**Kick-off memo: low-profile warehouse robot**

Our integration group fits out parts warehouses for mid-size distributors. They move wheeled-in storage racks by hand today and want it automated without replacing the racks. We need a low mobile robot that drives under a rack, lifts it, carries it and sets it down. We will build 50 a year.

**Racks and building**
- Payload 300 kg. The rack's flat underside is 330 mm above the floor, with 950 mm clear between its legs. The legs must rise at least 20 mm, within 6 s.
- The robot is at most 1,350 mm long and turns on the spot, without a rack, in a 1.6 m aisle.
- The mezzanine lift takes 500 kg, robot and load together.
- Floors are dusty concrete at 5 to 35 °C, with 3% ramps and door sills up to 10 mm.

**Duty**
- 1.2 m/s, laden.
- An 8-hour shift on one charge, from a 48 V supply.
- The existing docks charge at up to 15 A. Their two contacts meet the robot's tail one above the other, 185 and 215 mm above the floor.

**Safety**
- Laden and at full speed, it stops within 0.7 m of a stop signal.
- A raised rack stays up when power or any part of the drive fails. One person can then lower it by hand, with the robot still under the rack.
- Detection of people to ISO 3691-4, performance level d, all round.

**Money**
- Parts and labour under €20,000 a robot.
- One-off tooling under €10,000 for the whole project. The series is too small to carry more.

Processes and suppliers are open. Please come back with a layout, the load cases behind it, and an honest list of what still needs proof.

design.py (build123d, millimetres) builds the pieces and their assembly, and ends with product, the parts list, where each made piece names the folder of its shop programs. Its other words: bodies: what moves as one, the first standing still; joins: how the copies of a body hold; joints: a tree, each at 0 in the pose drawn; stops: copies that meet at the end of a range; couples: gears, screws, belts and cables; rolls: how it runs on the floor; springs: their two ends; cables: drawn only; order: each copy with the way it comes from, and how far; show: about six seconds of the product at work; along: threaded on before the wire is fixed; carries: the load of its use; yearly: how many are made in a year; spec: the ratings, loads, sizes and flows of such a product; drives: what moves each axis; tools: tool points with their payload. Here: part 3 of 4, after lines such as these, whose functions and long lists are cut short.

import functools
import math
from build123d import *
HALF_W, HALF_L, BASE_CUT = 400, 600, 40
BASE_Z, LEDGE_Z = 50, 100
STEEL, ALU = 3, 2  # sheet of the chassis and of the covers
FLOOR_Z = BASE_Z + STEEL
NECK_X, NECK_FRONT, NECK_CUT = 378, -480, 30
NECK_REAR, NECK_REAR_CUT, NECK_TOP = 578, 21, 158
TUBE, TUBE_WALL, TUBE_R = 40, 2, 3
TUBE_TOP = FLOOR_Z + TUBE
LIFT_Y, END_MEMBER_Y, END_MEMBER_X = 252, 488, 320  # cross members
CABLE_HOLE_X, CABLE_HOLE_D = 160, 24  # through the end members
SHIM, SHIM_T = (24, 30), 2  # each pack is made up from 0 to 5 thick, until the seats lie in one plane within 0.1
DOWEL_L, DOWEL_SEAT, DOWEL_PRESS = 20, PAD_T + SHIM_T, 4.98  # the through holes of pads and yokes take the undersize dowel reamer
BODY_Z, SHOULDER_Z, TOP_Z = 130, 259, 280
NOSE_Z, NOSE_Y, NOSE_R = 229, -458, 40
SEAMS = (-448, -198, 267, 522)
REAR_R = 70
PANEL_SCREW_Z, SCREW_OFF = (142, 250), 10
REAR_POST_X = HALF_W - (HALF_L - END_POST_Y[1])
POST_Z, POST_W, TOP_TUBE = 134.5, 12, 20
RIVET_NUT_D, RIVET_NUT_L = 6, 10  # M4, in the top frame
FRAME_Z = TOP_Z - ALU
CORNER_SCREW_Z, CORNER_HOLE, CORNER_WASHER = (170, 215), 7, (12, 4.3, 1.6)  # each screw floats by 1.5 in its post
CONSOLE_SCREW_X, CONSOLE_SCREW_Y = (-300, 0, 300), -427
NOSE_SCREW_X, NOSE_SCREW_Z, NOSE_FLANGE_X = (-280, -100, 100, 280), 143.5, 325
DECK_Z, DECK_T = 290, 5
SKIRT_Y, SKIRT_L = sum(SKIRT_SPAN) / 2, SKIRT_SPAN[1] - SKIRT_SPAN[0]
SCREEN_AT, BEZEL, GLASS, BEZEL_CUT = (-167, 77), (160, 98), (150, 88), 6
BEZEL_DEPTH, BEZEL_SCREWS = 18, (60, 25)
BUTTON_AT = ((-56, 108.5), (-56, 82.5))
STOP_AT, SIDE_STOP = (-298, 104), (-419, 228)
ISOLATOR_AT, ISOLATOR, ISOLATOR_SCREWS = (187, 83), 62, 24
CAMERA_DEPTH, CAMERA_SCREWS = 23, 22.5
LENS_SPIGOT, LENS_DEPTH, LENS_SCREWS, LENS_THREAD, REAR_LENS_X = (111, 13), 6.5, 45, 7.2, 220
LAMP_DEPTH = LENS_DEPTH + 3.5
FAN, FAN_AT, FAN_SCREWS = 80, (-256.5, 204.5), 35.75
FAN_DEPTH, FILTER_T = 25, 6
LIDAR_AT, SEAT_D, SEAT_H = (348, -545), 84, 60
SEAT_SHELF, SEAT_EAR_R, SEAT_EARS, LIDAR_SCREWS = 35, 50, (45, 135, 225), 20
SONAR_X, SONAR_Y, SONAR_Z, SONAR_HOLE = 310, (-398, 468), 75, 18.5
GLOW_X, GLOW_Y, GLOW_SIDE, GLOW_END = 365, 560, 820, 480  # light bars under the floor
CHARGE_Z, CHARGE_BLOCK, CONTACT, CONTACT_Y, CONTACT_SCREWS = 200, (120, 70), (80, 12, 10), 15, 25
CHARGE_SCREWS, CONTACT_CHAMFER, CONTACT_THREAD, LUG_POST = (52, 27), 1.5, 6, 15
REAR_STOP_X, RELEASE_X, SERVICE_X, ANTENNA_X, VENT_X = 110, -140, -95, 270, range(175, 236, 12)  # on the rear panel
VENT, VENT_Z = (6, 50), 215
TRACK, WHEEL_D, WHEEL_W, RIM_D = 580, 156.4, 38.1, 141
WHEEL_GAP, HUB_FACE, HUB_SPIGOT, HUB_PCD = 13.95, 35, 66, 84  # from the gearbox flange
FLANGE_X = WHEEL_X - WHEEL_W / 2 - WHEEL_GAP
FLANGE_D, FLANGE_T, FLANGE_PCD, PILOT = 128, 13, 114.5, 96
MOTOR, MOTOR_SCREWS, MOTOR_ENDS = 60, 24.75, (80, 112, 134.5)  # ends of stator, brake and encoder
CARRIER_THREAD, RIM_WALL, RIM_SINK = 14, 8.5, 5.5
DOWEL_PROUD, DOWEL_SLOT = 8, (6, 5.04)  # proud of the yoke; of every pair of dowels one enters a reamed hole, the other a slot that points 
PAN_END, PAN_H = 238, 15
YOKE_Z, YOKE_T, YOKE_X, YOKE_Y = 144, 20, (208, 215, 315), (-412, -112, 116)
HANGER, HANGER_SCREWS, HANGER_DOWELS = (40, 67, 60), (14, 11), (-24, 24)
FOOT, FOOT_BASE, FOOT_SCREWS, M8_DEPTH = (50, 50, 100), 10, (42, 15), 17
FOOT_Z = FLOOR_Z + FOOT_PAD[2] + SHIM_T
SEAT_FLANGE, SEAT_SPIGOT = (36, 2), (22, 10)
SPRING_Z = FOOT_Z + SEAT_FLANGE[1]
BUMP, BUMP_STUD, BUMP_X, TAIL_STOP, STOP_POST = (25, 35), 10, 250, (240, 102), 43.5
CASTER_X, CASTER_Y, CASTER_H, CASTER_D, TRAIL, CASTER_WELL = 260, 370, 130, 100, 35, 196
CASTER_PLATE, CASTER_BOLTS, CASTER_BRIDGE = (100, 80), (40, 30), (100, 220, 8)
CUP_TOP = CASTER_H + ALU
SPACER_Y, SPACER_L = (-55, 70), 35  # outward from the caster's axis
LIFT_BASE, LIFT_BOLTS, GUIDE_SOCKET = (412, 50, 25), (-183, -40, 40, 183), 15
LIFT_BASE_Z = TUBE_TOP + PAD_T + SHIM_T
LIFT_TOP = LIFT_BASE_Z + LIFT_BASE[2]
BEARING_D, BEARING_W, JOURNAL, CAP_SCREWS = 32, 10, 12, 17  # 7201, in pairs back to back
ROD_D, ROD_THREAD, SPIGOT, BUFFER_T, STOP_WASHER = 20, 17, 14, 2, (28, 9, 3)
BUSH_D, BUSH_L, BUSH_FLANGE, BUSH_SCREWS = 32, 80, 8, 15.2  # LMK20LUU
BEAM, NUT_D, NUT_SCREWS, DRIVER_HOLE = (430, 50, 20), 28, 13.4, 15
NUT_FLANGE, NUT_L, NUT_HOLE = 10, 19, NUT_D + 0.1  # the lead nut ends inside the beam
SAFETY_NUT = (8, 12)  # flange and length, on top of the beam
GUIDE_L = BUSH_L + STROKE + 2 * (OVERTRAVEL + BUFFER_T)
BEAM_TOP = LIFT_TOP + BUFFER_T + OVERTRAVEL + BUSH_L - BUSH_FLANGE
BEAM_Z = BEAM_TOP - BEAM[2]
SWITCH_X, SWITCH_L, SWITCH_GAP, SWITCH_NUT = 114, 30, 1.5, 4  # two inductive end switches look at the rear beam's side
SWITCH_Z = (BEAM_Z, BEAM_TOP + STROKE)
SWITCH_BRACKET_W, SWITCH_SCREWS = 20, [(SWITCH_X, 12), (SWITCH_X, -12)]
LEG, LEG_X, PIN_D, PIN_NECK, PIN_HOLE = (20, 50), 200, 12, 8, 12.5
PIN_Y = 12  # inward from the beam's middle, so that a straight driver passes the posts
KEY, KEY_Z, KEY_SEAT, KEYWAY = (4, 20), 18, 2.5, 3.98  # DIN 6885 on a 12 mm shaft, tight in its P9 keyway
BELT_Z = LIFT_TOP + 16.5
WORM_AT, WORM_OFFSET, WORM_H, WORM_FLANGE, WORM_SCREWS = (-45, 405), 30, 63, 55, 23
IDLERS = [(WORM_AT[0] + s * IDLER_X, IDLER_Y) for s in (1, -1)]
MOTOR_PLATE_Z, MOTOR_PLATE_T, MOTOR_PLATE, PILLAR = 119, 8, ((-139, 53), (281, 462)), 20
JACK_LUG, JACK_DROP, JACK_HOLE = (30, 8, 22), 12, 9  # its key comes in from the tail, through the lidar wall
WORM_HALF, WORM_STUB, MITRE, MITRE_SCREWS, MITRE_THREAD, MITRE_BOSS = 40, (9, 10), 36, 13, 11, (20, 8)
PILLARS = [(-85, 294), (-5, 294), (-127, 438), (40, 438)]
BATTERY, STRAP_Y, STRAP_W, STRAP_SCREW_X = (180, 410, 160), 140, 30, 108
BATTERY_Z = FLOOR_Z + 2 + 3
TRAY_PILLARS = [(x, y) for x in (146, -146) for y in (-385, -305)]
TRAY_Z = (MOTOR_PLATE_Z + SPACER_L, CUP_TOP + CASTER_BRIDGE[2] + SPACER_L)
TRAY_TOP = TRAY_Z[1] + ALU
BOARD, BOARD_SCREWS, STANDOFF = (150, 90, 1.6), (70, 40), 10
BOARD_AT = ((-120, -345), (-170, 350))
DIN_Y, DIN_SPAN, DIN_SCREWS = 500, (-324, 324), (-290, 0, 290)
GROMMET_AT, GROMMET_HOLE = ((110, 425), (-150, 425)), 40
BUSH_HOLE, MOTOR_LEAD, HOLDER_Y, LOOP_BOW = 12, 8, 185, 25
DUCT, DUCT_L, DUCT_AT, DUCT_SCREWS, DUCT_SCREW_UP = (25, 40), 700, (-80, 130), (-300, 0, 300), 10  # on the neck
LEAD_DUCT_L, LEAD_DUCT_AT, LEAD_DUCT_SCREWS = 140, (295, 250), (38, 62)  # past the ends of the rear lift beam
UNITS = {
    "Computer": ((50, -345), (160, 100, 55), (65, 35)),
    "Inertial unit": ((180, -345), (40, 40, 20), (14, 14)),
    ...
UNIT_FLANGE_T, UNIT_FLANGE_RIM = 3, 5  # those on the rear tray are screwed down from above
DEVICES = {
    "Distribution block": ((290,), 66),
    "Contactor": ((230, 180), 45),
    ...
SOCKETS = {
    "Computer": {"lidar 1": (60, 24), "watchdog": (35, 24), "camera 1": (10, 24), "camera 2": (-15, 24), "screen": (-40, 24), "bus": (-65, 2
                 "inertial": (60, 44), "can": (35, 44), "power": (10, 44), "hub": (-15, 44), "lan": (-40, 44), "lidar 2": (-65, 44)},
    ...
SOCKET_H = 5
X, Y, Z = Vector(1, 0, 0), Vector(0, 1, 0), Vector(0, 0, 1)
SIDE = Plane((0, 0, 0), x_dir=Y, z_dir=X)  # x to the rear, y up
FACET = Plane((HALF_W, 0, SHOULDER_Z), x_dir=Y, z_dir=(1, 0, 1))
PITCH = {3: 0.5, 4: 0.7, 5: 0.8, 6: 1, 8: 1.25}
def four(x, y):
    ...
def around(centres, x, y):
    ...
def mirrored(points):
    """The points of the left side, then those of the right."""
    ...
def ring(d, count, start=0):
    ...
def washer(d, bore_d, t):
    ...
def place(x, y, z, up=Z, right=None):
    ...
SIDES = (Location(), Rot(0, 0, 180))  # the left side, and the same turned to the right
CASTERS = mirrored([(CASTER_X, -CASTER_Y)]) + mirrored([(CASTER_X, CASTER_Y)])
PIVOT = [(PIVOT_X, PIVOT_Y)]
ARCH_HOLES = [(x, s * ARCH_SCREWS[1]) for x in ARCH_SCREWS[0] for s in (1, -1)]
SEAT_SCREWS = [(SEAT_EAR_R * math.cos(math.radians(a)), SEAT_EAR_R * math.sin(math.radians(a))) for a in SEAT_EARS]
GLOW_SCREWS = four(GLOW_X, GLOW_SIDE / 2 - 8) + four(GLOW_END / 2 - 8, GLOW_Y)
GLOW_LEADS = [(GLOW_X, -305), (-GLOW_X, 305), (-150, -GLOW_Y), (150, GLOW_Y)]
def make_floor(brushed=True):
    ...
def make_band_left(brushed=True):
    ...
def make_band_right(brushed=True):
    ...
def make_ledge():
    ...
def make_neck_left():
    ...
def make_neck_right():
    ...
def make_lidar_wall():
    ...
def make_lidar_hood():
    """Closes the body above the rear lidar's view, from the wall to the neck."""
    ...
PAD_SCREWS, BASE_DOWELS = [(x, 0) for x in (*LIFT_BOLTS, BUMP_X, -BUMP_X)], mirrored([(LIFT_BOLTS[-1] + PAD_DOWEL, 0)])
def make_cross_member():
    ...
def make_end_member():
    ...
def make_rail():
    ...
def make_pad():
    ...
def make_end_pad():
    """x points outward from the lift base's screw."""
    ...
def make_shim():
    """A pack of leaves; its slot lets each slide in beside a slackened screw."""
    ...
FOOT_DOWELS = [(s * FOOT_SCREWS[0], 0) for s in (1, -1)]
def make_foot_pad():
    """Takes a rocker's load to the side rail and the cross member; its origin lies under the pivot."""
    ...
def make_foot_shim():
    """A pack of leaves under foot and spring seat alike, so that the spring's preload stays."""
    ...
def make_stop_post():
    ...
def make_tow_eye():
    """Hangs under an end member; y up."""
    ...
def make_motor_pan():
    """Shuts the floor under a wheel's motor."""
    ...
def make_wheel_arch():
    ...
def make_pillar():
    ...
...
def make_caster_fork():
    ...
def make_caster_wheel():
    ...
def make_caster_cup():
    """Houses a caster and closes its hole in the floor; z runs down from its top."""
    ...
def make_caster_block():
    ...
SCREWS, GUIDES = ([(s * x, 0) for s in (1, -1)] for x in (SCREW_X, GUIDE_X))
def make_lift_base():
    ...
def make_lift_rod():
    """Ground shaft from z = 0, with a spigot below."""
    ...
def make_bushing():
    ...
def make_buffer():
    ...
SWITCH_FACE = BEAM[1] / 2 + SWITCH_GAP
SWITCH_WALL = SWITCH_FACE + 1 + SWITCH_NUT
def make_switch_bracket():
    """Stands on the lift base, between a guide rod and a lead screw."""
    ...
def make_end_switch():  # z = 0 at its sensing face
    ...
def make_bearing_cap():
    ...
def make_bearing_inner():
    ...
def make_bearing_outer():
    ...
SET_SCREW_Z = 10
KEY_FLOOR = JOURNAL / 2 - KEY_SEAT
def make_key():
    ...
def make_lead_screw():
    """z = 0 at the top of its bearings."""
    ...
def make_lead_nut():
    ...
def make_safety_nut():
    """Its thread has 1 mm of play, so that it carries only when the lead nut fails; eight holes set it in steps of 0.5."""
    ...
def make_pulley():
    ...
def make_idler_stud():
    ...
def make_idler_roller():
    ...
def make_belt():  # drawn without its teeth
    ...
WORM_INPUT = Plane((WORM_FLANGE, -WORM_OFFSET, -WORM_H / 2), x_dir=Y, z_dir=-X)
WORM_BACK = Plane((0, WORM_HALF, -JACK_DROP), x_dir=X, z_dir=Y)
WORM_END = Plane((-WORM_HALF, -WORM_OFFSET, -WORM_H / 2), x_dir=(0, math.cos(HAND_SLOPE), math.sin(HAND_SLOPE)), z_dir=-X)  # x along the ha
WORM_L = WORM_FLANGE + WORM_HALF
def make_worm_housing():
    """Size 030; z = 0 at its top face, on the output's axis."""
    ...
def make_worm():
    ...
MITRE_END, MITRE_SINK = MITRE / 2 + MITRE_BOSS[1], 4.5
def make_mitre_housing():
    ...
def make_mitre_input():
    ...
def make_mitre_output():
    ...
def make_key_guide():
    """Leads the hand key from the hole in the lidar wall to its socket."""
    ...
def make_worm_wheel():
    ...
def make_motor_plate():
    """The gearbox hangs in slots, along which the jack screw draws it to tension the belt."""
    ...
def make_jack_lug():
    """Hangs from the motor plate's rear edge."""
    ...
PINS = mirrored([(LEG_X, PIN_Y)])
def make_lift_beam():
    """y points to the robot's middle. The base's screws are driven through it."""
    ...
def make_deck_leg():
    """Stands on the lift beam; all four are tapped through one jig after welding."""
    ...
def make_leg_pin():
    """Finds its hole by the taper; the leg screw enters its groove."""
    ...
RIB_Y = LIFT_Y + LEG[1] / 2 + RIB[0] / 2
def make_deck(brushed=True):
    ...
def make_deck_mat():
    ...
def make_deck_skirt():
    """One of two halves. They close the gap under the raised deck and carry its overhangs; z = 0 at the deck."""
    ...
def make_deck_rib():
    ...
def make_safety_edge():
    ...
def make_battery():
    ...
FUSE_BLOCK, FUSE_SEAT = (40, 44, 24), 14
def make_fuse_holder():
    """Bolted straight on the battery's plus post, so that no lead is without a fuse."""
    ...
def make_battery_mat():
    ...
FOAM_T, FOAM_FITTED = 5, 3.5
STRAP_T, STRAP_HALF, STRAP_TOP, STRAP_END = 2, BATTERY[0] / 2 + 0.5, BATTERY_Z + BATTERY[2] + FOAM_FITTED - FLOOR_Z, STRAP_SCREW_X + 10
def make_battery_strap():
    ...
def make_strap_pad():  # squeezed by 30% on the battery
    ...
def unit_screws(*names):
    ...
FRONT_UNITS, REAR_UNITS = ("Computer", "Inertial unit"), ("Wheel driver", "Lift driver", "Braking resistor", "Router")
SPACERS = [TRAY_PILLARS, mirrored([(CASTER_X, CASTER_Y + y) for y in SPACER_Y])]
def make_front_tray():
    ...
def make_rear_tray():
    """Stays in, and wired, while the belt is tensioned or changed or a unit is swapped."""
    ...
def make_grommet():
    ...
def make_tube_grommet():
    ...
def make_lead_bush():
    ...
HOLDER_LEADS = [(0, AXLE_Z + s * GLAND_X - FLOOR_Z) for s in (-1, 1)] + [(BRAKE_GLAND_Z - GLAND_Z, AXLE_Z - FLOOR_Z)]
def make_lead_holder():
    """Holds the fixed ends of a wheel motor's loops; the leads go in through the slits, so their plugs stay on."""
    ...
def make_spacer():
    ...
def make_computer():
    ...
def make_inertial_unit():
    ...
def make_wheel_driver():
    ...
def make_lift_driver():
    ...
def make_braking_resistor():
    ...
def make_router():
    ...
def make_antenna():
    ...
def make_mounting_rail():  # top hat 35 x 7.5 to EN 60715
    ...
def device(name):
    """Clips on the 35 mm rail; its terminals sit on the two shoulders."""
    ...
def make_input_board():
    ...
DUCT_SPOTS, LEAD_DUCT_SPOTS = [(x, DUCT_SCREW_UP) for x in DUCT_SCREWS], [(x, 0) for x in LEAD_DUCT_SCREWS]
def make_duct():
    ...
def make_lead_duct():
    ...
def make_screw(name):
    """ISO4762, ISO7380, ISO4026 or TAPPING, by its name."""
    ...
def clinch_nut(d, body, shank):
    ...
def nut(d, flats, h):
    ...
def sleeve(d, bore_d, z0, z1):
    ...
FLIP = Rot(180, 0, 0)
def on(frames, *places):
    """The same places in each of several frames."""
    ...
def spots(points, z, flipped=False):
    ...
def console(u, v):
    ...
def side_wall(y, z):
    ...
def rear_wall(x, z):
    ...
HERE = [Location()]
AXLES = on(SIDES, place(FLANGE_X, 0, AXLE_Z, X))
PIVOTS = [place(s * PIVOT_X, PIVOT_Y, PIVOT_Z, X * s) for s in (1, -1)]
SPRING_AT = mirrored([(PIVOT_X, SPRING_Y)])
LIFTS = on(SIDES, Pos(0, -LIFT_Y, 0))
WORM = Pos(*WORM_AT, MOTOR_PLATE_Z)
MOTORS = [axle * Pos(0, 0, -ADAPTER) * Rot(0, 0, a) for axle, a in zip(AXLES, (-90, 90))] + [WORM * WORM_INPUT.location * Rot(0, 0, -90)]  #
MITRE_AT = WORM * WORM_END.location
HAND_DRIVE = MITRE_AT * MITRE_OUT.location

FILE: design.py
END_SWITCHES = [LIFTS[1] * place(SWITCH_X, SWITCH_FACE, z, Y) for z in SWITCH_Z]
ROD_TOPS = on(LIFTS, *spots(GUIDES, LIFT_TOP + GUIDE_L))
BUMP_PADS = mirrored([(BUMP_X, -LIFT_Y)])
CASTER_AT = spots(CASTERS, CASTER_H)
STOPS = [console(*STOP_AT), *side_wall(*SIDE_STOP), rear_wall(REAR_STOP_X, CHARGE_Z)]
FANS = side_wall(*FAN_AT)
SEATS = on(SIDES, Pos(*LIDAR_AT, BASE_Z))
CHARGER = rear_wall(0, CHARGE_Z)
LUG_POSTS = on([CHARGER], *spots([(0, s * CONTACT_Y) for s in (1, -1)], 3, True))
ANTENNAS = [rear_wall(s * ANTENNA_X, VENT_Z) for s in (1, -1)]
PULLEYS = [Pos(x, s * LIFT_Y, LIFT_TOP) for s in (-1, 1) for x, _ in SCREWS] + [Pos(*WORM_AT, LIFT_TOP)]
TRAYS = [Pos(0, 0, z) for z in TRAY_Z]
BOARDS = [tray * Pos(*at, STANDOFF) for tray, at in zip(TRAYS, BOARD_AT)]
FUSES = Pos(*SOCKETS["Battery"]["plus"], BATTERY_Z + BATTERY[2] + SOCKET_H)
POST_X = NECK_X + TOP_TUBE / 2
REAR_POST_Y = NECK_REAR + TOP_TUBE / 2
REAR_TURN = Pos(0, HALF_L - HALF_W, 0) * Rot(0, 0, 90)  # from the left side to the rear
CORNERS = [Pos(s * (HALF_W - REAR_R), HALF_L - REAR_R, 0) * Rot(0, 0, a) for s, a in ((1, 0), (-1, 90))]
DUCTS = [place(s * (NECK_X - STEEL), *DUCT_AT, -X * s) for s in (1, -1)]
LEAD_DUCTS = [place(x, y, CUP_TOP + CASTER_BRIDGE[2], Z, Y) for x, y in mirrored([LEAD_DUCT_AT])]
FACET_AT = FACET.location * Pos(NOSE_Y, 0, -ALU / 2)
BUSHES = on(LIFTS, *spots(GUIDES, BEAM_TOP))
HOLDERS = [place(s * (FLANGE_X - ADAPTER + GLAND_Z), HOLDER_Y, FLOOR_Z, -Y * s) for s in (1, -1)]

SPRING_SEATS = spots(SPRING_AT, FOOT_Z) + spots(SPRING_AT, YOKE_Z, True)


def lug_screws(corner):
    return [corner * place(x, y, z, way) for x, y, way in ((CORNER_SCREW_R, CORNER_LUG, -Y), (CORNER_LUG, CORNER_SCREW_R, -X)) for z in CORNER_SCREW_Z]


AT = {
    # Welded chassis
    "Floor": [Pos(0, 0, BASE_Z)],
    "Band left": [Pos(0, 0, BASE_Z)],
    "Band right": [Pos(0, 0, BASE_Z) * SIDES[1]],
    "Ledge": [Pos(0, 0, LEDGE_Z - STEEL)],
    "Neck left": [Pos(0, 0, LEDGE_Z)],
    "Neck right": [Pos(0, 0, LEDGE_Z)],
    "Lidar wall": [Pos(0, 0, LEDGE_Z)],
    "Lidar hood": [Pos(0, 0, BODY_Z)],
    "Cross member": on(SIDES, Pos(0, -LIFT_Y, FLOOR_Z + TUBE / 2)),
    "End member": on(SIDES, Pos(0, -END_MEMBER_Y, FLOOR_Z + TUBE / 2)),
    "Rail": on(SIDES, Pos(HALF_W - STEEL - TUBE / 2, 0, FLOOR_Z + TUBE / 2)),
    "Foot pad": spots(mirrored(PIVOT), FLOOR_Z),
    "Stop post": spots(mirrored([TAIL_STOP]), FLOOR_Z),
    "Motor pan": on(SIDES, Pos(0, 0, BASE_Z - PAN_H)),
    "Tow eye": on(SIDES, place(0, -END_MEMBER_Y, BASE_Z, X)),
    "Pad": on(LIFTS, *spots([(x, 0) for x in LIFT_BOLTS[1:3]], TUBE_TOP)) + spots(BUMP_PADS, TUBE_TOP),
    "End pad": on(on(LIFTS, *SIDES), Pos(LIFT_BOLTS[-1], 0, TUBE_TOP)),
    "Pillar": spots(PILLARS + TRAY_PILLARS, FLOOR_Z),
    "Caster bridge": spots(CASTERS[2:], CUP_TOP),
    "Battery tray": [Pos(0, 0, FLOOR_Z)],
    "Post": [Pos(s * POST_X, y, POST_Z) * Rot(0, 0, 90 - 90 * s) for s in (1, -1) for pair in PANEL_SCREWS for y in pair] + [Pos(s * REAR_POST_X, REAR_POST_Y, POST_Z) * Rot(0, 0, 90) for s in (1, -1)],
    "Lead holder": HOLDERS,
    "Top rail left": [Pos(RAIL_X, 0, RAIL_Z)],
    "Top rail right": [Pos(-RAIL_X, 0, RAIL_Z)],
    "Front rail": [Pos(0, FRONT_RAIL_Y, RAIL_Z)],
    "Rear rail": [Pos(0, REAR_RAIL_Y, RAIL_Z)],
    "Rivet nut": spots(COVER_SCREWS + [(x, CONSOLE_SCREW_Y) for x in CONSOLE_SCREW_X], FRAME_Z),
    "Strap nut": spots(four(STRAP_SCREW_X, STRAP_Y), BASE_Z, True),
    "Tube grommet": on(SIDES, *[place(x, s * (TUBE / 2 - TUBE_WALL) - END_MEMBER_Y, FLOOR_Z + TUBE / 2, Y * s) for x in (CABLE_HOLE_X, -CABLE_HOLE_X) for s in (1, -1)]),
    "Lead bush": [place(s * (HOLDERS[0].position.X + x), HOLDER_Y + STEEL / 2, FLOOR_Z + z, Y) for s in (1, -1) for x, z in HOLDER_LEADS] + spots(GLOW_LEADS, FLOOR_Z),
    # Running gear
    "Caster plate": CASTER_AT,
    "Caster fork": CASTER_AT,
    "Caster wheel": on(CASTER_AT, place(0, TRAIL, CASTER_AXLE, X)),
    "Caster cup": spots(CASTERS, CUP_TOP, True),
    "Caster block": spots(CASTERS[:2], CUP_TOP),
    "Caster bolt": on(CASTER_AT[2:], *spots(four(*CASTER_BOLTS), -5, True)),
    "Front caster bolt": on(CASTER_AT[:2], *spots(four(*CASTER_BOLTS), -5, True)),
    "Motor stator": MOTORS,
    "Motor brake": MOTORS,
    "Motor encoder": MOTORS,
    "Motor rotor": MOTORS,
    "Motor screw": on(MOTORS, *spots(four(MOTOR_SCREWS, MOTOR_SCREWS), -7.5, True)),
    "Gearbox housing": AXLES,
    "Gearbox hub": AXLES,
    "Gearbox sun": MOTORS[:2],
    "Flange screw": on(AXLES, *spots(ring(FLANGE_PCD, 4), -FLANGE_T, True)),
    "Rim": AXLES,
    "Tyre": AXLES,
    "Wheel screw": on(AXLES, *spots(ring(HUB_PCD, 8), WHEEL_GAP + WHEEL_W - RIM_SINK)),
    "Carrier": AXLES,
    "Dowel": spots(mirrored(YOKE_DOWELS), YOKE_Z - DOWEL_PROUD),
    "Yoke": [Pos(0, 0, YOKE_Z), Pos(0, 0, YOKE_Z + YOKE_T) * Rot(0, 180, 0)],
    "Yoke screw": spots(mirrored(YOKE_SCREWS), YOKE_Z + YOKE_T),
    "Hanger": PIVOTS,
    "Hanger dowel": spots(mirrored(HANGER_PINS), YOKE_Z - DOWEL_PROUD),
    "Hanger screw": spots(mirrored(around(PIVOT, *HANGER_SCREWS)), YOKE_Z + YOKE_T),
    "Pivot bush": on(on(PIVOTS, Location(), FLIP), Pos(0, 0, HANGER[2] / 2)),
    "Pivot screw": on(PIVOTS, Pos(0, 0, FOOT[2] / 2)),
    "Pivot washer": on(PIVOTS, FLIP * Pos(0, 0, FOOT[2] / 2)),
    "Pivot nut": on(PIVOTS, FLIP * Pos(0, 0, FOOT[2] / 2 + 2.5)),
    "Foot": PIVOTS,
    "Foot shim": spots(mirrored(PIVOT), FOOT_Z - SHIM_T),
    "Foot dowel": on(spots(mirrored(PIVOT), FOOT_Z), *spots(FOOT_DOWELS, -DOWEL_SEAT)),
    "Foot screw": spots(mirrored(around(PIVOT, *FOOT_SCREWS)), FLOOR_Z, True),
    "Spring": spots(SPRING_AT, SPRING_Z),
    "Spring seat": SPRING_SEATS,
    "Spring seat screw": on(SPRING_SEATS, Pos(0, 0, SEAT_SPIGOT[1])),
    "Bump stop": spots(BUMP_PADS, LIFT_BASE_Z) + spots(mirrored([TAIL_STOP]), FLOOR_Z + STOP_POST),
    "Wheel arch": on(SIDES, Pos(0, 0, FLOOR_Z)),
    "Arch screw": spots(mirrored(ARCH_HOLES), FLOOR_Z + ALU),
    # Lift
    "Shim": on(LIFTS, *spots([(x, 0) for x in LIFT_BOLTS], LIFT_BASE_Z - SHIM_T)) + spots(BUMP_PADS, LIFT_BASE_Z - SHIM_T),
    "Lift base": on(LIFTS, Pos(0, 0, LIFT_BASE_Z)),
    "Lift base screw": on(LIFTS, *spots([(x, 0) for x in LIFT_BOLTS], LIFT_TOP)),
    "Base dowel": on(LIFTS, *spots(BASE_DOWELS, LIFT_BASE_Z - DOWEL_SEAT)),
    "Bearing inner ring": on(PULLEYS[:4], Pos(0, 0, -2 * BEARING_W), Pos(0, 0, -BEARING_W)),
    "Bearing outer ring": on(PULLEYS[:4], Pos(0, 0, -2 * BEARING_W), Pos(0, 0, -BEARING_W)),
    "Bearing cap": PULLEYS[:4],
    "Cap screw": on(PULLEYS[:4], *spots(four(CAP_SCREWS, CAP_SCREWS), STEEL)),
    "Lead screw": PULLEYS[:4],
    "Lead nut": on(PULLEYS[:4], Pos(0, 0, BEAM_Z - LIFT_TOP)),
    "Lead nut screw": on(LIFTS, *spots(around(SCREWS, NUT_SCREWS, NUT_SCREWS), BEAM_Z - NUT_FLANGE, True)),
    "Safety nut": on(PULLEYS[:4], Pos(0, 0, BEAM_TOP - LIFT_TOP)),
    "Safety nut screw": on(PULLEYS[:4], *spots(four(NUT_SCREWS, NUT_SCREWS), BEAM_TOP - LIFT_TOP + SAFETY_NUT[0])),
    "Lock nut": on(PULLEYS[:4], Pos(0, 0, -2 * BEARING_W) * FLIP),
    "Pulley": PULLEYS,
    "Key": on(PULLEYS, place(0, -KEY_FLOOR, KEY_Z, -Y)),
    "Set screw": on(PULLEYS, place(15, 0, SET_SCREW_Z, X)),
    "Belt": [Pos(0, 0, BELT_Z)],
    "Idler stud": spots(IDLERS, MOTOR_PLATE_Z + MOTOR_PLATE_T),
    "Idler roller": spots(IDLERS, BELT_Z - 1.5),
    "Worm housing": [WORM],
    "Worm": MOTORS[2:],
    "Worm wheel": [WORM],
    "Worm screw": on([WORM], *spots(four(WORM_SCREWS, WORM_SCREWS), MOTOR_PLATE_T)),
    "Mitre housing": [MITRE_AT],
    "Mitre input": [MOTORS[2] * Pos(0, 0, WORM_L + MITRE / 2) * FLIP],
    "Mitre output": [HAND_DRIVE],
    "Mitre screw": on([MITRE_AT], *spots(four(MITRE_SCREWS, MITRE_SCREWS), MITRE - MITRE_SINK)),
    "Key guide": [HAND_DRIVE],
    "Motor plate": [Pos(0, 0, MOTOR_PLATE_Z)],
    "Motor plate screw": spots(PILLARS, MOTOR_PLATE_Z + MOTOR_PLATE_T),
    "Jack lug": [Pos(WORM_AT[0], MOTOR_PLATE[1][1], MOTOR_PLATE_Z)],
    "Jack screw": [place(WORM_AT[0], MOTOR_PLATE[1][1], MOTOR_PLATE_Z - JACK_DROP, Y)],
    "Lift rod": on(LIFTS, *spots(GUIDES, LIFT_TOP)),
    "Lift rod screw": on(LIFTS, *spots(GUIDES, LIFT_BASE_Z, True)),
    "Buffer": on(LIFTS, *spots(GUIDES, LIFT_TOP)) + on(ROD_TOPS, Pos(0, 0, -BUFFER_T)),
    "Bushing": BUSHES,
    "Bushing screw": on(BUSHES, *spots(four(BUSH_SCREWS, BUSH_SCREWS), 3)),
    "Stop washer": ROD_TOPS,
    "Stop washer screw": on(ROD_TOPS, Pos(0, 0, STOP_WASHER[2])),
    "Switch bracket": [LIFTS[1] * Pos(0, 0, LIFT_TOP)],
    "Switch bracket screw": on(LIFTS[1:], *spots(SWITCH_SCREWS, LIFT_TOP + STEEL)),
    "End switch": END_SWITCHES,
    "Switch nut": on(END_SWITCHES, Pos(0, 0, SWITCH_WALL - SWITCH_FACE) * FLIP, Pos(0, 0, SWITCH_WALL - SWITCH_FACE + STEEL)),
    "Lift beam": on(LIFTS, Pos(0, 0, BEAM_Z)),
    "Deck leg": on(LIFTS, *spots(mirrored([(LEG_X, 0)]), BEAM_TOP)),
    "Leg pin": on(LIFTS, *spots(PINS, BEAM_TOP)),
    "Leg screw": on(LIFTS, *[place(s * (LEG_X + PIN_NECK / 2 + 12), PIN_Y, BEAM_Z + BEAM[2] / 2, X * s) for s in (1, -1)]),
    "Deck": [Pos(0, 0, DECK_Z)],
    "Deck rib": spots([(0, y) for y in (-RIB_Y, 0, RIB_Y)], DECK_Z),
    "Deck skirt": on([Pos(0, SKIRT_Y, DECK_Z)], *SIDES),
    "Deck mat": [Pos(0, 0, DECK_Z + DECK_T)],
    "Safety edge": [Pos(0, 0, DECK_Z)],
    # Covers
    "Nose wall": HERE,
    "Console": HERE,
    "Nose facet": [FACET_AT, place(-FACET_AT.position.X, NOSE_Y, FACET_AT.position.Z, (1, 0, -1), Y)],
    "Nose floor": [Pos(0, 0, BODY_Z)],
    "Nose nut": [place(x, NECK_FRONT - ALU, NOSE_SCREW_Z, -Y) for x in NOSE_SCREW_X],
    "Nose screw": [place(x, NECK_FRONT + STEEL, NOSE_SCREW_Z, Y) for x in NOSE_SCREW_X],
    "Console screw": spots([(x, CONSOLE_SCREW_Y) for x in CONSOLE_SCREW_X], TOP_Z),
    "Camera bracket": on(FLANKS, Pos(0, 0, -CAMERA_DEPTH)),
    "Fan panel left": HERE,
    "Fan panel right": HERE,
    "Middle panel": [Pos(0, (SEAMS[1] + SEAMS[2]) / 2, 0) * side for side in SIDES],
    "Tail panel left": HERE,
    "Tail panel right": HERE,
    "Rear panel": [REAR_TURN],
    "Panel screw": [at for pair in PANEL_SCREWS for y in pair for z in PANEL_SCREW_Z for at in side_wall(y, z)] + [place(s * REAR_POST_X, HALF_L, z, Y) for s in (1, -1) for z in PANEL_SCREW_Z],
    "Rear corner": CORNERS,
    "Corner insert": [at for corner in CORNERS for at in lug_screws(corner)],
    "Corner washer": [at * Pos(0, 0, POST_W) for corner in CORNERS for at in lug_screws(corner)],
    "Corner screw": [at * Pos(0, 0, POST_W + CORNER_WASHER[2]) for corner in CORNERS for at in lug_screws(corner)],
    "Top cover": [Pos(0, 0, FRAME_Z)],
    "Cover screw": spots(COVER_SCREWS, TOP_Z),
    "Fan bracket": FANS,
    # Controls, lights and sensors
    "Fan frame": FANS,
    "Fan rotor": FANS,
    "Fan filter": on(FANS, Pos(0, 0, -FAN_DEPTH - ALU)),
    "Fan screw": on(FANS, *spots(four(FAN_SCREWS, FAN_SCREWS), -FAN_DEPTH - ALU - FILTER_T, True)),
    "Stop legend": STOPS,
    "Stop body": STOPS,
    "Stop head": STOPS,
    "Service socket": [rear_wall(SERVICE_X, CHARGE_Z)],
    "Stop nut": on(STOPS + [rear_wall(SERVICE_X, CHARGE_Z)], Pos(0, 0, -ALU)),
    "Button": [console(*at) for at in BUTTON_AT],
    "Release switch": [rear_wall(RELEASE_X, CHARGE_Z)],
    "Button nut": on([console(*at) for at in BUTTON_AT] + [rear_wall(RELEASE_X, CHARGE_Z)], Pos(0, 0, -ALU)),
    "Isolator plate": [console(*ISOLATOR_AT)],
    "Isolator knob": [console(*ISOLATOR_AT)],
    "Isolator switch": [console(*ISOLATOR_AT)],
    "Isolator rotor": [console(*ISOLATOR_AT)],
    "Isolator screw": on([console(*ISOLATOR_AT)], *spots(four(ISOLATOR_SCREWS, ISOLATOR_SCREWS), -ALU - 3, True)),
    "Bezel": [console(*SCREEN_AT)],
    "Touchscreen": [console(*SCREEN_AT)],
    "Screen clamp": [console(*SCREEN_AT) * Pos(s * BEZEL_SCREWS[0], 0, 0) for s in (1, -1)],
    "Clamp screw": on([console(*SCREEN_AT)], *spots(four(*BEZEL_SCREWS), -BEZEL_DEPTH - ALU, True)),
    "Camera": FLANKS,
    "Camera glass": FLANKS,
    "Camera screw": on(FLANKS, *spots([(0, s * CAMERA_SCREWS) for s in (1, -1)], -CAMERA_DEPTH - ALU, True)),
    "Lens": LENS_AT,
    "Lamp": LENS_AT,
    "Lamp screw": on(LENS_AT, *spots([(s * LENS_SCREWS, 0) for s in (1, -1)], -LAMP_DEPTH, True)),
    "Lidar seat": SEATS,
    "Lidar": on(SEATS, Pos(0, 0, SEAT_SHELF)),
    "Lidar screw": on(SEATS, *spots(four(LIDAR_SCREWS, LIDAR_SCREWS), SEAT_SHELF - 4, True)),
    "Seat screw": on(SEATS, *spots(SEAT_SCREWS, -3, True)),
    "Sonar": [at for way, y in zip((-1, 1), SONAR_Y) for at in (*[place(s * SONAR_X, way * HALF_L, SONAR_Z, Y * way) for s in (1, -1)], *side_wall(y, SONAR_Z))],
    "Side light bar": on(SIDES, Pos(GLOW_X, 0, BASE_Z) * Rot(0, 0, 90)),
    "End light bar": on(SIDES, Pos(0, -GLOW_Y, BASE_Z)),
    "Light bar screw": spots(GLOW_SCREWS, BASE_Z - 3, True),
    "Charge block": [CHARGER],
    "Block insert": on([CHARGER], *spots(four(*CHARGE_SCREWS), 0, True)),
    "Charge block screw": on([CHARGER], *spots(four(*CHARGE_SCREWS), -ALU, True)),
    "Charge contact": on([CHARGER], *spots([(0, s * CONTACT_Y) for s in (1, -1)], 3)),
    "Contact screw": on([CHARGER], *spots(four(CONTACT_SCREWS, CONTACT_Y), -4, True)),
    "Lug post": LUG_POSTS,
    "Cable lug": on(LUG_POSTS, Pos(0, 0, LUG_POST)),
    "Lug screw": on(LUG_POSTS, Pos(0, 0, LUG_POST + 1)),
    # Battery and electrics
    "Battery mat": [Pos(0, 0, FLOOR_Z + 2)],
    "Battery": [Pos(0, 0, BATTERY_Z)],
    "Fuse holder": [FUSES],
    "Fuse screw": [FUSES * Pos(0, 0, FUSE_SEAT)],
    "Battery strap": spots([(0, s * STRAP_Y) for s in (1, -1)], FLOOR_Z),
    "Strap pad": spots([(0, s * STRAP_Y) for s in (1, -1)], FLOOR_Z + STRAP_TOP - FOAM_T),
    "Strap screw": spots(four(STRAP_SCREW_X, STRAP_Y), FLOOR_Z + STRAP_T),
    "Spacer": [tray * at for tray, points in zip(TRAYS, SPACERS) for at in spots(points, -SPACER_L)],
    "Front tray": TRAYS[:1],
    "Rear tray": TRAYS[1:],
    "Tray screw": [tray * at for tray, points in zip(TRAYS, SPACERS) for at in spots(points, ALU)],
    **{name: [TRAYS[name in REAR_UNITS] * Pos(*UNITS[name][0], ALU)] for name in UNITS},
    "Unit screw": spots(unit_screws(*FRONT_UNITS), TRAY_Z[0], True) + spots(unit_screws(*REAR_UNITS), TRAY_TOP + UNIT_FLANGE_T),
    "Unit nut": spots(unit_screws(*REAR_UNITS), TRAY_Z[1], True),
    "Standoff": on(BOARDS, *spots(four(*BOARD_SCREWS), -STANDOFF)),
    "Input board": BOARDS,
    "Board screw": on(BOARDS, *spots(four(*BOARD_SCREWS), BOARD[2])),
    "Mounting rail": [Pos(0, DIN_Y, TRAY_TOP)],
    "Rail nut": spots([(x, DIN_Y) for x in DIN_SCREWS], TRAY_Z[1], True),
    "Rail screw": spots([(x, DIN_Y) for x in DIN_SCREWS], TRAY_TOP + 1),
    **{name: spots([(x, DIN_Y) for x in DEVICES[name][0]], TRAY_TOP) for name in DEVICES},
    "Antenna": ANTENNAS,
    "Antenna nut": on(ANTENNAS, Pos(0, 0, -ALU) * FLIP),
    "Grommet": spots(GROMMET_AT, TRAY_Z[1]),
    "Duct": DUCTS,
    "Lead duct": LEAD_DUCTS,
    "Duct screw": on(DUCTS, *spots(DUCT_SPOTS, 1.5)) + on(LEAD_DUCTS, *spots(LEAD_DUCT_SPOTS, 1.5)),
}

# Screws and nuts of the running gear and the lift are set with thread locker
SCREW_SIZES = {
    "Caster bolt": "ISO4762 M8x16", "Front caster bolt": "ISO4762 M8x35", "Motor screw": "ISO4762 M5x16", "Flange screw": "ISO4762 M6x25", "Wheel screw": "ISO4762 M5x25",
    "Yoke screw": "ISO4762 M6x30", "Hanger screw": "ISO4762 M8x35", "Foot screw": "ISO4762 M8x25", "Spring seat screw": "ISO4762 M6x20", "Arch screw": "ISO7380 M4x6",
    "Bushing screw": "ISO4762 M5x16", "Lift base screw": "ISO4762 M8x40", "Cap screw": "ISO7380 M4x10", "Jack screw": "ISO4762 M6x30", "Fuse screw": "ISO4762 M8x25",
    "Lead nut screw": "ISO4762 M5x20", "Safety nut screw": "ISO4762 M5x16", "Set screw": "ISO4026 M5x10", "Worm screw": "ISO4762 M6x16", "Motor plate screw": "ISO4762 M6x20", "Lift rod screw": "ISO7380 M8x25",
    "Stop washer screw": "ISO7380 M8x16", "Leg screw": "ISO4026 M8x12", "Nose screw": "ISO4762 M5x10", "Console screw": "ISO7380 M4x8", "Panel screw": "ISO4762 M5x10",
    "Corner screw": "ISO4762 M4x20", "Cover screw": "ISO7380 M4x8", "Fan screw": "TAPPING 5x22", "Isolator screw": "ISO4762 M4x10", "Clamp screw": "TAPPING 2.9x8",
    "Camera screw": "ISO7380 M3x6", "Lamp screw": "ISO7380 M3x10", "Lidar screw": "ISO4762 M3x8", "Seat screw": "ISO7380 M3x8", "Light bar screw": "ISO7380 M3x8",
    "Charge block screw": "ISO4762 M4x8", "Contact screw": "ISO4762 M4x12", "Strap screw": "ISO7380 M5x8", "Tray screw": "ISO7380 M6x10", "Unit screw": "ISO7380 M4x8",
    "Board screw": "ISO7380 M3x6", "Rail screw": "ISO7380 M4x8", "Duct screw": "ISO7380 M4x8", "Lug screw": "ISO4762 M4x8", "Mitre screw": "ISO4762 M4x40", "Switch bracket screw": "ISO7380 M4x10",
}


def copies(name, shape=None):
    shape = shape or make_screw(SCREW_SIZES[name])
    return [at * shape for at in AT[name]]


if __name__ == "__main__":
    assembly = Compound(children=[
        *copies("Floor", make_floor()),  # Floor
        *copies("Band left", make_band_left()),  # Band left
        *copies("Band right", make_band_right()),  # Band right
        *copies("Ledge", make_ledge()),  # Ledge
        *copies("Neck left", make_neck_left()),  # Neck left
        *copies("Neck right", make_neck_right()),  # Neck right
        *copies("Lidar wall", make_lidar_wall()),  # Lidar wall
        *copies("Lidar hood", make_lidar_hood()),  # Lidar hood
        *copies("Cross member", make_cross_member()),  # Cross member
        *copies("End member", make_end_member()),  # End member
        *copies("Rail", make_rail()),  # Rail
        *copies("Foot pad", make_foot_pad()),  # Foot pad
        *copies("Stop post", make_stop_post()),  # Stop post
        *copies("Motor pan", make_motor_pan()),  # Motor pan
        *copies("Tow eye", make_tow_eye()),  # Tow eye
        *copies("Pad", make_pad()),  # Pad
        *copies("End pad", make_end_pad()),  # End pad
        *copies("Pillar", make_pillar()),  # Pillar
        *copies("Caster bridge", make_caster_bridge()),  # Caster bridge
        *copies("Battery tray", make_battery_tray()),  # Battery tray
        *copies("Post", make_post()),  # Post
        *copies("Lead holder", make_lead_holder()),  # Lead holder
        *copies("Top rail left", make_top_rail_left()),  # Top rail left
        *copies("Top rail right", make_top_rail_right()),  # Top rail right
        *copies("Front rail", make_front_rail()),  # Front rail
        *copies("Rear rail", make_rear_rail()),  # Rear rail
        *copies("Rivet nut", sleeve(RIVET_NUT_D, 4, -RIVET_NUT_L, 0)),  # Rivet nut
        *copies("Strap nut", clinch_nut(5, 8.7, 6.4)),  # Strap nut
        *copies("Tube grommet", make_tube_grommet()),  # Tube grommet
        *copies("Lead bush", make_lead_bush()),  # Lead bush
        *copies("Caster plate", make_caster_plate()),  # Caster plate
        *copies("Caster fork", make_caster_fork()),  # Caster fork
        *copies("Caster wheel", make_caster_wheel()),  # Caster wheel
        *copies("Caster cup", make_caster_cup()),  # Caster cup
        *copies("Caster block", make_caster_block()),  # Caster block
        *copies("Front caster bolt"),  # Front caster bolt
        *copies("Caster bolt"),  # Caster bolt
        *copies("Motor stator", make_motor_stator()),  # Motor stator
        *copies("Motor brake", make_motor_brake()),  # Motor brake
        *copies("Motor encoder", make_motor_encoder()),  # Motor encoder
        *copies("Motor rotor", make_motor_rotor()),  # Motor rotor
        *copies("Motor screw"),  # Motor screw
        *copies("Gearbox housing", make_gearbox_housing()),  # Gearbox housing
        *copies("Gearbox hub", make_gearbox_hub()),  # Gearbox hub
        *copies("Gearbox sun", make_gearbox_sun()),  # Gearbox sun
        *copies("Flange screw"),  # Flange screw
        *copies("Rim", make_rim()),  # Rim
        *copies("Tyre", make_tyre()),  # Tyre
        *copies("Wheel screw"),  # Wheel screw
        *copies("Carrier", make_carrier()),  # Carrier
        *copies("Dowel", sleeve(5, 0, 0, DOWEL_L)),  # Dowel
        *copies("Yoke", make_yoke()),  # Yoke
        *copies("Yoke screw"),  # Yoke screw
        *copies("Hanger", make_hanger()),  # Hanger
        *copies("Hanger dowel", sleeve(5, 0, 0, DOWEL_L)),  # Hanger dowel
        *copies("Hanger screw"),  # Hanger screw
        *copies("Pivot bush", make_pivot_bush()),  # Pivot bush
        *copies("Pivot screw", make_pivot_screw()),  # Pivot screw
        *copies("Pivot washer", washer(24, 13, 2.5)),  # Pivot washer
        *copies("Pivot nut", nut(12, 18, 14.4)),  # Pivot nut
        *copies("Foot", make_foot()),  # Foot
        *copies("Foot shim", make_foot_shim()),  # Foot shim
        *copies("Foot dowel", sleeve(5, 0, 0, DOWEL_L)),  # Foot dowel
        *copies("Foot screw"),  # Foot screw
        *copies("Spring", make_spring()),  # Spring
        *copies("Spring seat", make_spring_seat()),  # Spring seat
        *copies("Spring seat screw"),  # Spring seat screw
        *copies("Bump stop", make_bump_stop()),  # Bump stop
        *copies("Wheel arch", make_wheel_arch()),  # Wheel arch
        *copies("Arch screw"),  # Arch screw
        *copies("Shim", make_shim()),  # Shim
        *copies("Lift base", make_lift_base()),  # Lift base
        *copies("Lift base screw"),  # Lift base screw
        *copies("Base dowel", sleeve(5, 0, 0, DOWEL_L)),  # Base dowel

        *copies("Bearing inner ring", make_bearing_inner()),  # Bearing inner ring
        *copies("Bearing outer ring", make_bearing_outer()),  # Bearing outer ring
        *copies("Bearing cap", make_bearing_cap()),  # Bearing cap
        *copies("Cap screw"),  # Cap screw
        *copies("Lead screw", make_lead_screw()),  # Lead screw
        *copies("Lead nut", make_lead_nut()),  # Lead nut
        *copies("Lead nut screw"),  # Lead nut screw
        *copies("Safety nut", make_safety_nut()),  # Safety nut
        *copies("Safety nut screw"),  # Safety nut screw
        *copies("Lock nut", nut(JOURNAL, 18, 6)),  # Lock nut
        *copies("Pulley", make_pulley()),  # Pulley
        *copies("Key", make_key()),  # Key
        *copies("Set screw"),  # Set screw
        *copies("Belt", make_belt()),  # Belt
        *copies("Idler stud", make_idler_stud()),  # Idler stud
        *copies("Idler roller", make_idler_roller()),  # Idler roller
        *copies("Worm housing", make_worm_housing()),  # Worm housing
        *copies("Worm", make_worm()),  # Worm
        *copies("Worm wheel", make_worm_wheel()),  # Worm wheel
        *copies("Worm screw"),  # Worm screw
        *copies("Mitre housing", make_mitre_housing()),  # Mitre housing
        *copies("Mitre input", make_mitre_input()),  # Mitre input
        *copies("Mitre output", make_mitre_output()),  # Mitre output
        *copies("Mitre screw"),  # Mitre screw
        *copies("Key guide", make_key_guide()),  # Key guide
        *copies("Motor plate", make_motor_plate()),  # Motor plate
        *copies("Motor plate screw"),  # Motor plate screw
        *copies("Jack lug", make_jack_lug()),  # Jack lug
        *copies("Jack screw"),  # Jack screw
        *copies("Lift rod", make_lift_rod()),  # Lift rod
        *copies("Lift rod screw"),  # Lift rod screw
        *copies("Buffer", make_buffer()),  # Buffer
        *copies("Bushing", make_bushing()),  # Bushing
        *copies("Bushing screw"),  # Bushing screw
        *copies("Stop washer", washer(*STOP_WASHER)),  # Stop washer
        *copies("Stop washer screw"),  # Stop washer screw
        *copies("Switch bracket", make_switch_bracket()),  # Switch bracket
        *copies("Switch bracket screw"),  # Switch bracket screw
        *copies("End switch", make_end_switch()),  # End switch
        *copies("Switch nut", nut(8, 13, SWITCH_NUT)),  # Switch nut
        *copies("Lift beam", make_lift_beam()),  # Lift beam
        *copies("Deck leg", make_deck_leg()),  # Deck leg
        *copies("Leg pin", make_leg_pin()),  # Leg pin
        *copies("Leg screw"),  # Leg screw
        *copies("Deck", make_deck()),  # Deck
        *copies("Deck rib", make_deck_rib()),  # Deck rib
        *copies("Deck skirt", make_deck_skirt()),  # Deck skirt
        *copies("Deck mat", make_deck_mat()),  # Deck mat
        *copies("Safety edge", make_safety_edge()),  # Safety edge
        *copies("Nose wall", make_nose_wall()),  # Nose wall
        *copies("Console", make_console()),  # Console
        *copies("Nose facet", make_nose_facet()),  # Nose facet
        *copies("Nose floor", make_nose_floor()),  # Nose floor
        *copies("Nose nut", clinch_nut(5, 8.7, 6.4)),  # Nose nut
        *copies("Nose screw"),  # Nose screw
        *copies("Console screw"),  # Console screw
        *copies("Camera bracket", make_camera_bracket()),  # Camera bracket
        *copies("Fan panel left", make_fan_panel_left()),  # Fan panel left
        *copies("Fan panel right", make_fan_panel_right()),  # Fan panel right
        *copies("Middle panel", make_middle_panel()),  # Middle panel
        *copies("Tail panel left", make_tail_panel_left()),  # Tail panel left
        *copies("Tail panel right", make_tail_panel_right()),  # Tail panel right
        *copies("Rear panel", make_rear_panel()),  # Rear panel
        *copies("Panel screw"),  # Panel screw
        *copies("Rear corner", make_rear_corner()),  # Rear corner
        *copies("Corner insert", sleeve(5, 4, -8, 0)),  # Corner insert
        *copies("Corner washer", washer(*CORNER_WASHER)),  # Corner washer
        *copies("Corner screw"),  # Corner screw
        *copies("Top cover", make_top_cover()),  # Top cover
        *copies("Cover screw"),  # Cover screw
        *copies("Fan bracket", make_fan_bracket()),  # Fan bracket
        *copies("Fan frame", make_fan_frame()),  # Fan frame
        *copies("Fan rotor", make_fan_rotor()),  # Fan rotor
        *copies("Fan filter", make_fan_filter()),  # Fan filter
        *copies("Fan screw"),  # Fan screw
        *copies("Stop legend", make_stop_legend()),  # Stop legend
        *copies("Stop body", make_stop_body()),  # Stop body
        *copies("Stop head", make_stop_head()),  # Stop head
        *copies("Service socket", make_service_socket()),  # Service socket
        *copies("Stop nut", make_stop_nut()),  # Stop nut
        *copies("Button", make_button()),  # Button
        *copies("Release switch", make_release_switch()),  # Release switch
        *copies("Button nut", make_button_nut()),  # Button nut
        *copies("Isolator plate", make_isolator_plate()),  # Isolator plate
        *copies("Isolator knob", make_isolator_knob()),  # Isolator knob
        *copies("Isolator switch", make_isolator_switch()),  # Isolator switch
        *copies("Isolator rotor", make_isolator_rotor()),  # Isolator rotor
        *copies("Isolator screw"),  # Isolator screw
        *copies("Bezel", make_bezel()),  # Bezel
        *copies("Touchscreen", make_touchscreen()),  # Touchscreen
        *copies("Screen clamp", make_screen_clamp()),  # Screen clamp
        *copies("Clamp screw"),  # Clamp screw
        *copies("Camera", make_camera()),  # Camera
        *copies("Camera glass", make_camera_glass()),  # Camera glass
        *copies("Camera screw"),  # Camera screw
        *copies("Lens", make_lens()),  # Lens
        *copies("Lamp", make_lamp()),  # Lamp
        *copies("Lamp screw"),  # Lamp screw
        *copies("Lidar seat", make_lidar_seat()),  # Lidar seat
        *copies("Lidar", make_lidar()),  # Lidar
        *copies("Lidar screw"),  # Lidar screw
        *copies("Seat screw"),  # Seat screw
        *copies("Sonar", make_sonar()),  # Sonar
        *copies("Side light bar", make_side_light_bar()),  # Side light bar
        *copies("End light bar", make_end_light_bar()),  # End light bar
        *copies("Light bar screw"),  # Light bar screw
        *copies("Charge block", make_charge_block()),  # Charge block
        *copies("Block insert", sleeve(5, 4, -8, 0)),  # Block insert
        *copies("Charge block screw"),  # Charge block screw
        *copies("Charge contact", make_charge_contact()),  # Charge contact
        *copies("Contact screw"),  # Contact screw
        *copies("Lug post", make_lug_post()),  # Lug post
        *copies("Cable lug", make_cable_lug()),  # Cable lug
        *copies("Lug screw"),  # Lug screw
        *copies("Battery mat", make_battery_mat()),  # Battery mat
        *copies("Battery", make_battery()),  # Battery
        *copies("Fuse holder", make_fuse_holder()),  # Fuse holder
        *copies("Fuse screw"),  # Fuse screw
        *copies("Battery strap", make_battery_strap()),  # Battery strap
        *copies("Strap pad", make_strap_pad()),  # Strap pad
        *copies("Strap screw"),  # Strap screw
        *copies("Spacer", make_spacer()),  # Spacer
        *copies("Front tray", make_front_tray()),  # Front tray
        *copies("Rear tray", make_rear_tray()),  # Rear tray
        *copies("Tray screw"),  # Tray screw
        *copies("Computer", make_computer()),  # Computer
        *copies("Inertial unit", make_inertial_unit()),  # Inertial unit
        *copies("Wheel driver", make_wheel_driver()),  # Wheel driver
        *copies("Lift driver", make_lift_driver()),  # Lift driver
        *copies("Braking resistor", make_braking_resistor()),  # Braking resistor
        *copies("Router", make_router()),  # Router
        *copies("Unit screw"),  # Unit screw
        *copies("Unit nut", clinch_nut(4, 7.9, 5.4)),  # Unit nut
        *copies("Standoff", sleeve(4.2, 3, 0, STANDOFF)),  # Standoff
        *copies("Input board", make_input_board()),  # Input board
        *copies("Board screw"),  # Board screw
        *copies("Mounting rail", make_mounting_rail()),  # Mounting rail
        *copies("Rail nut", clinch_nut(4, 7.9, 5.4)),  # Rail nut
        *copies("Rail screw"),  # Rail screw
        *copies("Distribution block", device("Distribution block")),  # Distribution block
        *copies("Contactor", device("Contactor")),  # Contactor
        *copies("Precharge relay", device("Precharge relay")),  # Precharge relay
        *copies("Safety relay", device("Safety relay")),  # Safety relay
        *copies("Speed monitor", device("Speed monitor")),  # Speed monitor
        *copies("Release unit", device("Release unit")),  # Release unit
        *copies("Converter 24 V", device("Converter 24 V")),  # Converter 24 V
        *copies("Converter 12 V", device("Converter 12 V")),  # Converter 12 V
        *copies("Converter 5 V", device("Converter 5 V")),  # Converter 5 V
        *copies("Charge diode", device("Charge diode")),  # Charge diode
        *copies("Antenna", make_antenna()),  # Antenna
        *copies("Antenna nut", nut(6, 10, 3.2)),  # Antenna nut
        *copies("Grommet", make_grommet()),  # Grommet
        *copies("Duct", make_duct()),  # Duct
        *copies("Lead duct", make_lead_duct()),  # Lead duct
        *copies("Duct screw"),  # Duct screw
    ])


# ---------------------------------------------------------------- the product


def c(name, part=0, of=1):
    """Names of a piece's copies: all, or one of several equal parts of them."""
    count = len(AT[name]) // of
    return [f"{name}-{k + 1}" for k in range(part * count, (part + 1) * count)]


def every(names, part=0, of=1):
    return [copy for name in names for copy in c(name, part, of)]


def where(copy):
    name, _, number = copy.rpartition("-")
    return AT[name][int(number) - 1]


def xyz(v):
    return [round(a, 3) + 0.0 for a in v]


def origin(copy, z=0):
    return xyz((where(copy) * Pos(0, 0, z)).position)


def axis(copy):
    return xyz(Plane(where(copy)).z_dir)


def made(material, finish, *names):
    return {name: {"folder": name.lower().replace(" ", "_"), "material": material, "finish": finish} for name in names}


def bought(what, **parts):
    """The parts of one bought unit, each with its finish, mass and further words."""
    return {name.replace("_", " "): {"bought": what, "finish": finish, "grams": grams, **dict(*more)} for name, (finish, grams, *more) in parts.items()}


def threads(d, z0, z1, at=((0, 0),), plane=Plane.XY, male=False, pitch=None):
    return [{"male": male, "d": d, "pitch": pitch or PITCH[d], "from": xyz(plane.from_local_coords((x, y, z0))), "to": xyz(plane.from_local_coords((x, y, z1)))} for x, y in at]


def screwed(name):
    return {"threads": threads(4, 0, 9, four(*UNITS[name][2]))}


S235, AL5052, AL6061 = "mild steel S235", "aluminium 5052-H32", "aluminium 6061-T6"
BLACK, YELLOW, DECK_GREY = "#1d1d1f paint", "#d2cc14 paint", "#3f3f41 paint"
DARK, RED = "#18181a plastic", "#e0431c plastic"
CHASSIS = ("Floor", "Band left", "Band right", "Ledge", "Neck left", "Neck right", "Lidar wall", "Lidar hood", "Cross member", "End member", "Rail", "Foot pad", "Stop post", "Motor pan",
           "Tow eye", "Pad", "End pad", "Pillar", "Caster bridge", "Battery tray", "Post", "Lead holder", "Top rail left", "Top rail right", "Front rail", "Rear rail")
COVERS = ("Nose wall", "Console", "Nose facet", "Nose floor", "Camera bracket", "Fan panel left", "Fan panel right", "Middle panel", "Tail panel left", "Tail panel right",
          "Rear panel", "Top cover", "Fan bracket")

PIECES = {
    **made(S235, BLACK, *CHASSIS),
    **made(AL5052, YELLOW, *COVERS),
    **made(AL6061, DECK_GREY, "Deck", "Deck rib", "Deck leg"),
    **made(AL5052, DECK_GREY, "Deck skirt"),
    **made(AL6061, "aluminium", "Carrier", "Yoke", "Hanger", "Foot", "Spring seat", "Caster block", "Lift base", "Lift beam", "Rim"),
    **made(AL5052, "aluminium", "Front tray", "Rear tray", "Screen clamp", "Wheel arch", "Caster cup"),
    **made(S235, "zinc steel", "Bearing cap", "Motor plate", "Jack lug", "Battery strap", "Switch bracket"),
    **made("stainless steel 304", "stainless steel", "Shim", "Foot shim"),
    **made("hardened shaft steel", "steel", "Lift rod"),
    **made("spring steel", "steel", "Spring"),
    **made("rubber NBR", "black rubber", "Buffer", "Battery mat"),
    **made("rubber NBR", "#3f3f41 rubber", "Deck mat"),
    **made("foam", "black rubber", "Strap pad"),
    **made("TPU", "#c8641e plastic", "Tyre"),
    **made("PA12", YELLOW, "Rear corner"),
    **made("PA12", "#2a86b8 paint", "Lidar seat"),
    **made("PA12", "#8a8a8c paint", "Bezel"),
    **made("PA12", DARK, "Charge block", "Key guide"),
    **made("acrylic", "#6a1420 plastic", "Lens"),
    **made("brass C360", "nickel", "Charge contact"),
    **made("FR4", "green", "Input board"),
    **bought("swivel castor, 100 mm polyurethane wheel, 200 kg, sealed bearings", Caster_plate=("zinc steel", 500), Caster_fork=("zinc steel", 550), Caster_wheel=("#3a3a3c plastic", 400)),
    **bought("servo motor 60 mm 48 V 400 W, 1.27 Nm at 3000 rpm, with 24 V brake of 1.3 Nm on its own lead and multi-turn encoder, IP54", Motor_stator=("#202022 paint", 950), Motor_brake=("#4a4a4e paint", 420), Motor_encoder=(DARK, 130), Motor_rotor=("steel", 400)),
    **bought("planetary wheel gearbox 20:1, 70 Nm, with output bearing and seal, IP54",
             Gearbox_housing=("blackened steel", 1700, {"threads": threads(5, -ADAPTER, 12 - ADAPTER, four(MOTOR_SCREWS, MOTOR_SCREWS))}),
             Gearbox_hub=("blackened steel", 1100, {"threads": threads(5, HUB_FACE, HUB_FACE - 16, ring(HUB_PCD, 8))}), Gearbox_sun=("steel", 170)),
    **bought("worm gearbox size 030, 15:1, 18 Nm, with a keyed 12 mm output shaft and a second worm end",
             Worm_housing=("#2f5fa0 paint", 800, {"threads": threads(6, 0, -11, four(WORM_SCREWS, WORM_SCREWS)) + threads(5, 0, 10, four(MOTOR_SCREWS, MOTOR_SCREWS), WORM_INPUT)
                                                  + threads(6, 0, -20, plane=WORM_BACK) + threads(4, 0, -MITRE_THREAD, four(MITRE_SCREWS, MITRE_SCREWS), WORM_END)}),
             Worm=("steel", 140), Worm_wheel=("steel", 370)),
    **bought("mitre gearbox 1:1, 36 mm, 3 Nm, with hollow shafts of 9 mm and 6 mm hexagon", Mitre_housing=("aluminium", 105), Mitre_input=("steel", 10), Mitre_output=("steel", 22)),
    **bought("inductive end switch M8 x 1, 2 mm on all metals, 24 V 0.3 W", End_switch=("nickel", 12, {"threads": threads(8, 0, SWITCH_L, male=True, pitch=1)})),
    **bought("trapezoidal lead screw Tr18 x 4, self-locking, with greased bronze flange nut of 29 mm and machined end, 3.4 kN",
             Lead_screw=("steel", 240, {"threads": threads(JOURNAL, -2 * BEARING_W - 8, -2 * BEARING_W + 1, male=True, pitch=1)}),
             Lead_nut=("bronze", 190)),
    **bought("bronze safety nut Tr18 x 4, turned to drawing, with 1 mm of play in its thread", Safety_nut=("bronze", 109)),
    **bought("angular contact ball bearing 7201 B, 12 x 32 x 10, universally matched", Bearing_inner_ring=("steel", 12), Bearing_outer_ring=("steel", 24)),
    **bought("parallel key DIN 6885 A 4 x 4 x 20", Key=("steel", 2.4)),
    **bought("locating pin 12 with taper, locking groove and M8 stud", Leg_pin=("blackened steel", 18, {"threads": threads(8, 0, 15, male=True)})),
    **bought("shoulder screw ISO 7379 16 x 100, M12", Pivot_screw=("blackened steel", 205, {"threads": threads(12, -FOOT[2], -FOOT[2] - 18, male=True, pitch=1.75)})),
    **bought("flanged bush 16 x 22 x 20, sintered bronze, oil-filled", Pivot_bush=("bronze", 29)),
    **bought("rubber buffer 25 x 35 with an M8 stud", Bump_stop=("black rubber", 35, {"material": "rubber", "threads": threads(8, 0, -BUMP_STUD, male=True)})),
    **bought("pressure-sensitive safety edge 8 x 6, made up as a frame, 24 V with an 8.2 kOhm end resistor", Safety_edge=("black rubber", 190, {"material": "rubber"})),
    **bought("flanged linear ball bushing LMK20LUU with wipers", Bushing=("steel", 260)),
    **bought("timing pulley 5GT, 28 teeth, for a 15 mm belt, bore 12 with keyway", Pulley=("blackened steel", 260, {"threads": threads(5, 6, 15, [(0, SET_SCREW_Z)], SIDE)})),
    **bought("timing belt 1960-5GT-15", Belt=("black rubber", 120, {"material": "rubber"})),
    **bought("belt idler 32 x 18 with sealed ball bearings on an M8 stud", Idler_stud=("steel", 55, {"threads": threads(8, 0, -8, male=True)}), Idler_roller=("steel", 70)),
    **bought("extra large washer ISO 7094 M8", Stop_washer=("zinc steel", 13)),
    **bought("thick washer DIN 7349 M4", Corner_washer=("zinc steel", 1.2)),
    **bought("yellow legend disc 40 x 22", Stop_legend=("#d8cf2a plastic", 1)),
    **bought("emergency stop button 22 mm, twist to release, 3 NC contacts 24 V 3 A",
             Stop_body=("#77787a plastic", 30, {"threads": threads(22, 0, -14, male=True, pitch=1)}), Stop_head=(RED, 10)),
    **bought("ring nut M22 x 1", Stop_nut=(DARK, 2, {"threads": threads(22, 0, -4, pitch=1)})),
    **bought("lit push button 16 mm, 24 V 1 A", Button=("#e4ecd2 plastic", 15, {"threads": threads(16, 0, -14, male=True, pitch=1)})),
    **bought("key switch 16 mm, three positions with spring return to the middle, 24 V 3 A", Release_switch=("nickel", 25, {"threads": threads(16, 0, -14, male=True, pitch=1)})),
    **bought("panel socket 22 mm for a hand charger, 60 V 15 A", Service_socket=(DARK, 25, {"threads": threads(22, 0, -14, male=True, pitch=1)})),
    **bought("panel nut M16 x 1", Button_nut=("steel", 4, {"threads": threads(16, 0, -4, pitch=1)})),
    **bought("rotary handle for an isolator, lockable, with detent and 5 mm square shaft", Isolator_plate=(DARK, 35, {"threads": threads(4, 0, 5.5, four(ISOLATOR_SCREWS, ISOLATOR_SCREWS))}), Isolator_knob=(RED, 25)),
    **bought("load-break isolator switch 60 V DC 63 A, for a 5 mm square shaft", Isolator_switch=("grey plastic", 140), Isolator_rotor=("grey plastic", 10)),
    **bought("touchscreen display 6 inch, 150 x 88 overall, USB-C, 5 V 3 W", Touchscreen=("#dfe2e6 plastic", 230)),
    **bought("stereo depth camera, USB 5 V 2 W", Camera=("aluminium", 60, {"threads": threads(3, -CAMERA_DEPTH, 6 - CAMERA_DEPTH, [(0, s * CAMERA_SCREWS) for s in (1, -1)])}), Camera_glass=(DARK, 6)),
    **bought("2D lidar 360 degrees, 30 m, USB, with 16 sets of protective fields, four select inputs and two switching outputs, 24 V 3 W", Lidar=("#2b2926 plastic", 190, {"threads": threads(3, 0, 6, four(LIDAR_SCREWS, LIDAR_SCREWS))})),
    **bought("ultrasonic range sensor, snap-in, 120 degree beam, range and switching outputs, 5 V 0.1 W", Sonar=(DARK, 12, {"material": "PA6"})),
    **bought("LED marker lamp, red, 24 V 1 W", Lamp=(DARK, 25)),
    **bought("LED light bar, blue, 820 mm, 24 V 8 W", Side_light_bar=("#2f62e0 plastic", 130)),
    **bought("LED light bar, blue, 480 mm, 24 V 5 W", End_light_bar=("#2f62e0 plastic", 80)),
    **bought("fan 80 x 25 with brushless motor, 24 V 2 W", Fan_frame=(DARK, 60, {"material": "PBT-GF30"}), Fan_rotor=(DARK, 30)),
    **bought("fan filter 80 with felt mat", Fan_filter=(DARK, 14, {"material": "ABS"})),
    **bought("battery LiFePO4 48 V 30 Ah with protection board (BMS), thermistor, charge switch and two handles",
             Battery=("#2456a8 paint", 15000, {"threads": threads(8, BATTERY[2] + SOCKET_H, BATTERY[2] + SOCKET_H - 13, [SOCKETS["Battery"]["plus"]])})),
    **bought("fanless computer 12 V 25 W", Computer=("#55585c paint", 1000, screwed("Computer"))),
    **bought("inertial sensor, USB 5 V 0.5 W", Inertial_unit=("#b03020 paint", 50, screwed("Inertial unit"))),
    **bought("dual servo driver 80 V 2 x 30 A, CAN, 24 V logic supply, brake outputs, braking chopper, quick-stop ramp input, safe torque off", Wheel_driver=("#202022 paint", 900)),
    **bought("servo driver 80 V 10 A, 12 A peak, CAN, 24 V logic supply, brake output, direction inputs, safe torque off", Lift_driver=("#202022 paint", 350)),
    **bought("braking resistor 4 Ohm 100 W in an aluminium case", Braking_resistor=("aluminium", 120)),
    **bought("wireless router 12 V 5 W", Router=("aluminium", 200)),
    **bought("puck antenna 2.4 and 5 GHz", Antenna=(DARK, 25, {"threads": threads(6, 0, -11, male=True)})),
    **bought("top hat rail 35 x 7.5, slotted", Mounting_rail=("zinc steel", 205)),
    **bought("battery terminal fuse holder with fuses 50 A and 20 A, 80 V", Fuse_holder=(RED, 110)),
    **bought("two-pole terminal block 80 A with three fused branches of 5 A, clips on the rail", Distribution_block=("grey plastic", 220)),
    **bought("contactor 60 V DC 63 A with mirror contact, coil 24 V 2 W, clips on the rail", Contactor=("#e8e8e4 plastic", 300)),
    **bought("precharge relay 60 V DC with resistor 22 Ohm 25 W, coil 24 V 1 W, clips on the rail", Precharge_relay=("#e8e8e4 plastic", 140)),
    **bought("configurable two-channel safety relay 24 V 6 W, 20 inputs, 10 outputs with delays, clips on the rail", Safety_relay=("#e8c010 plastic", 650)),
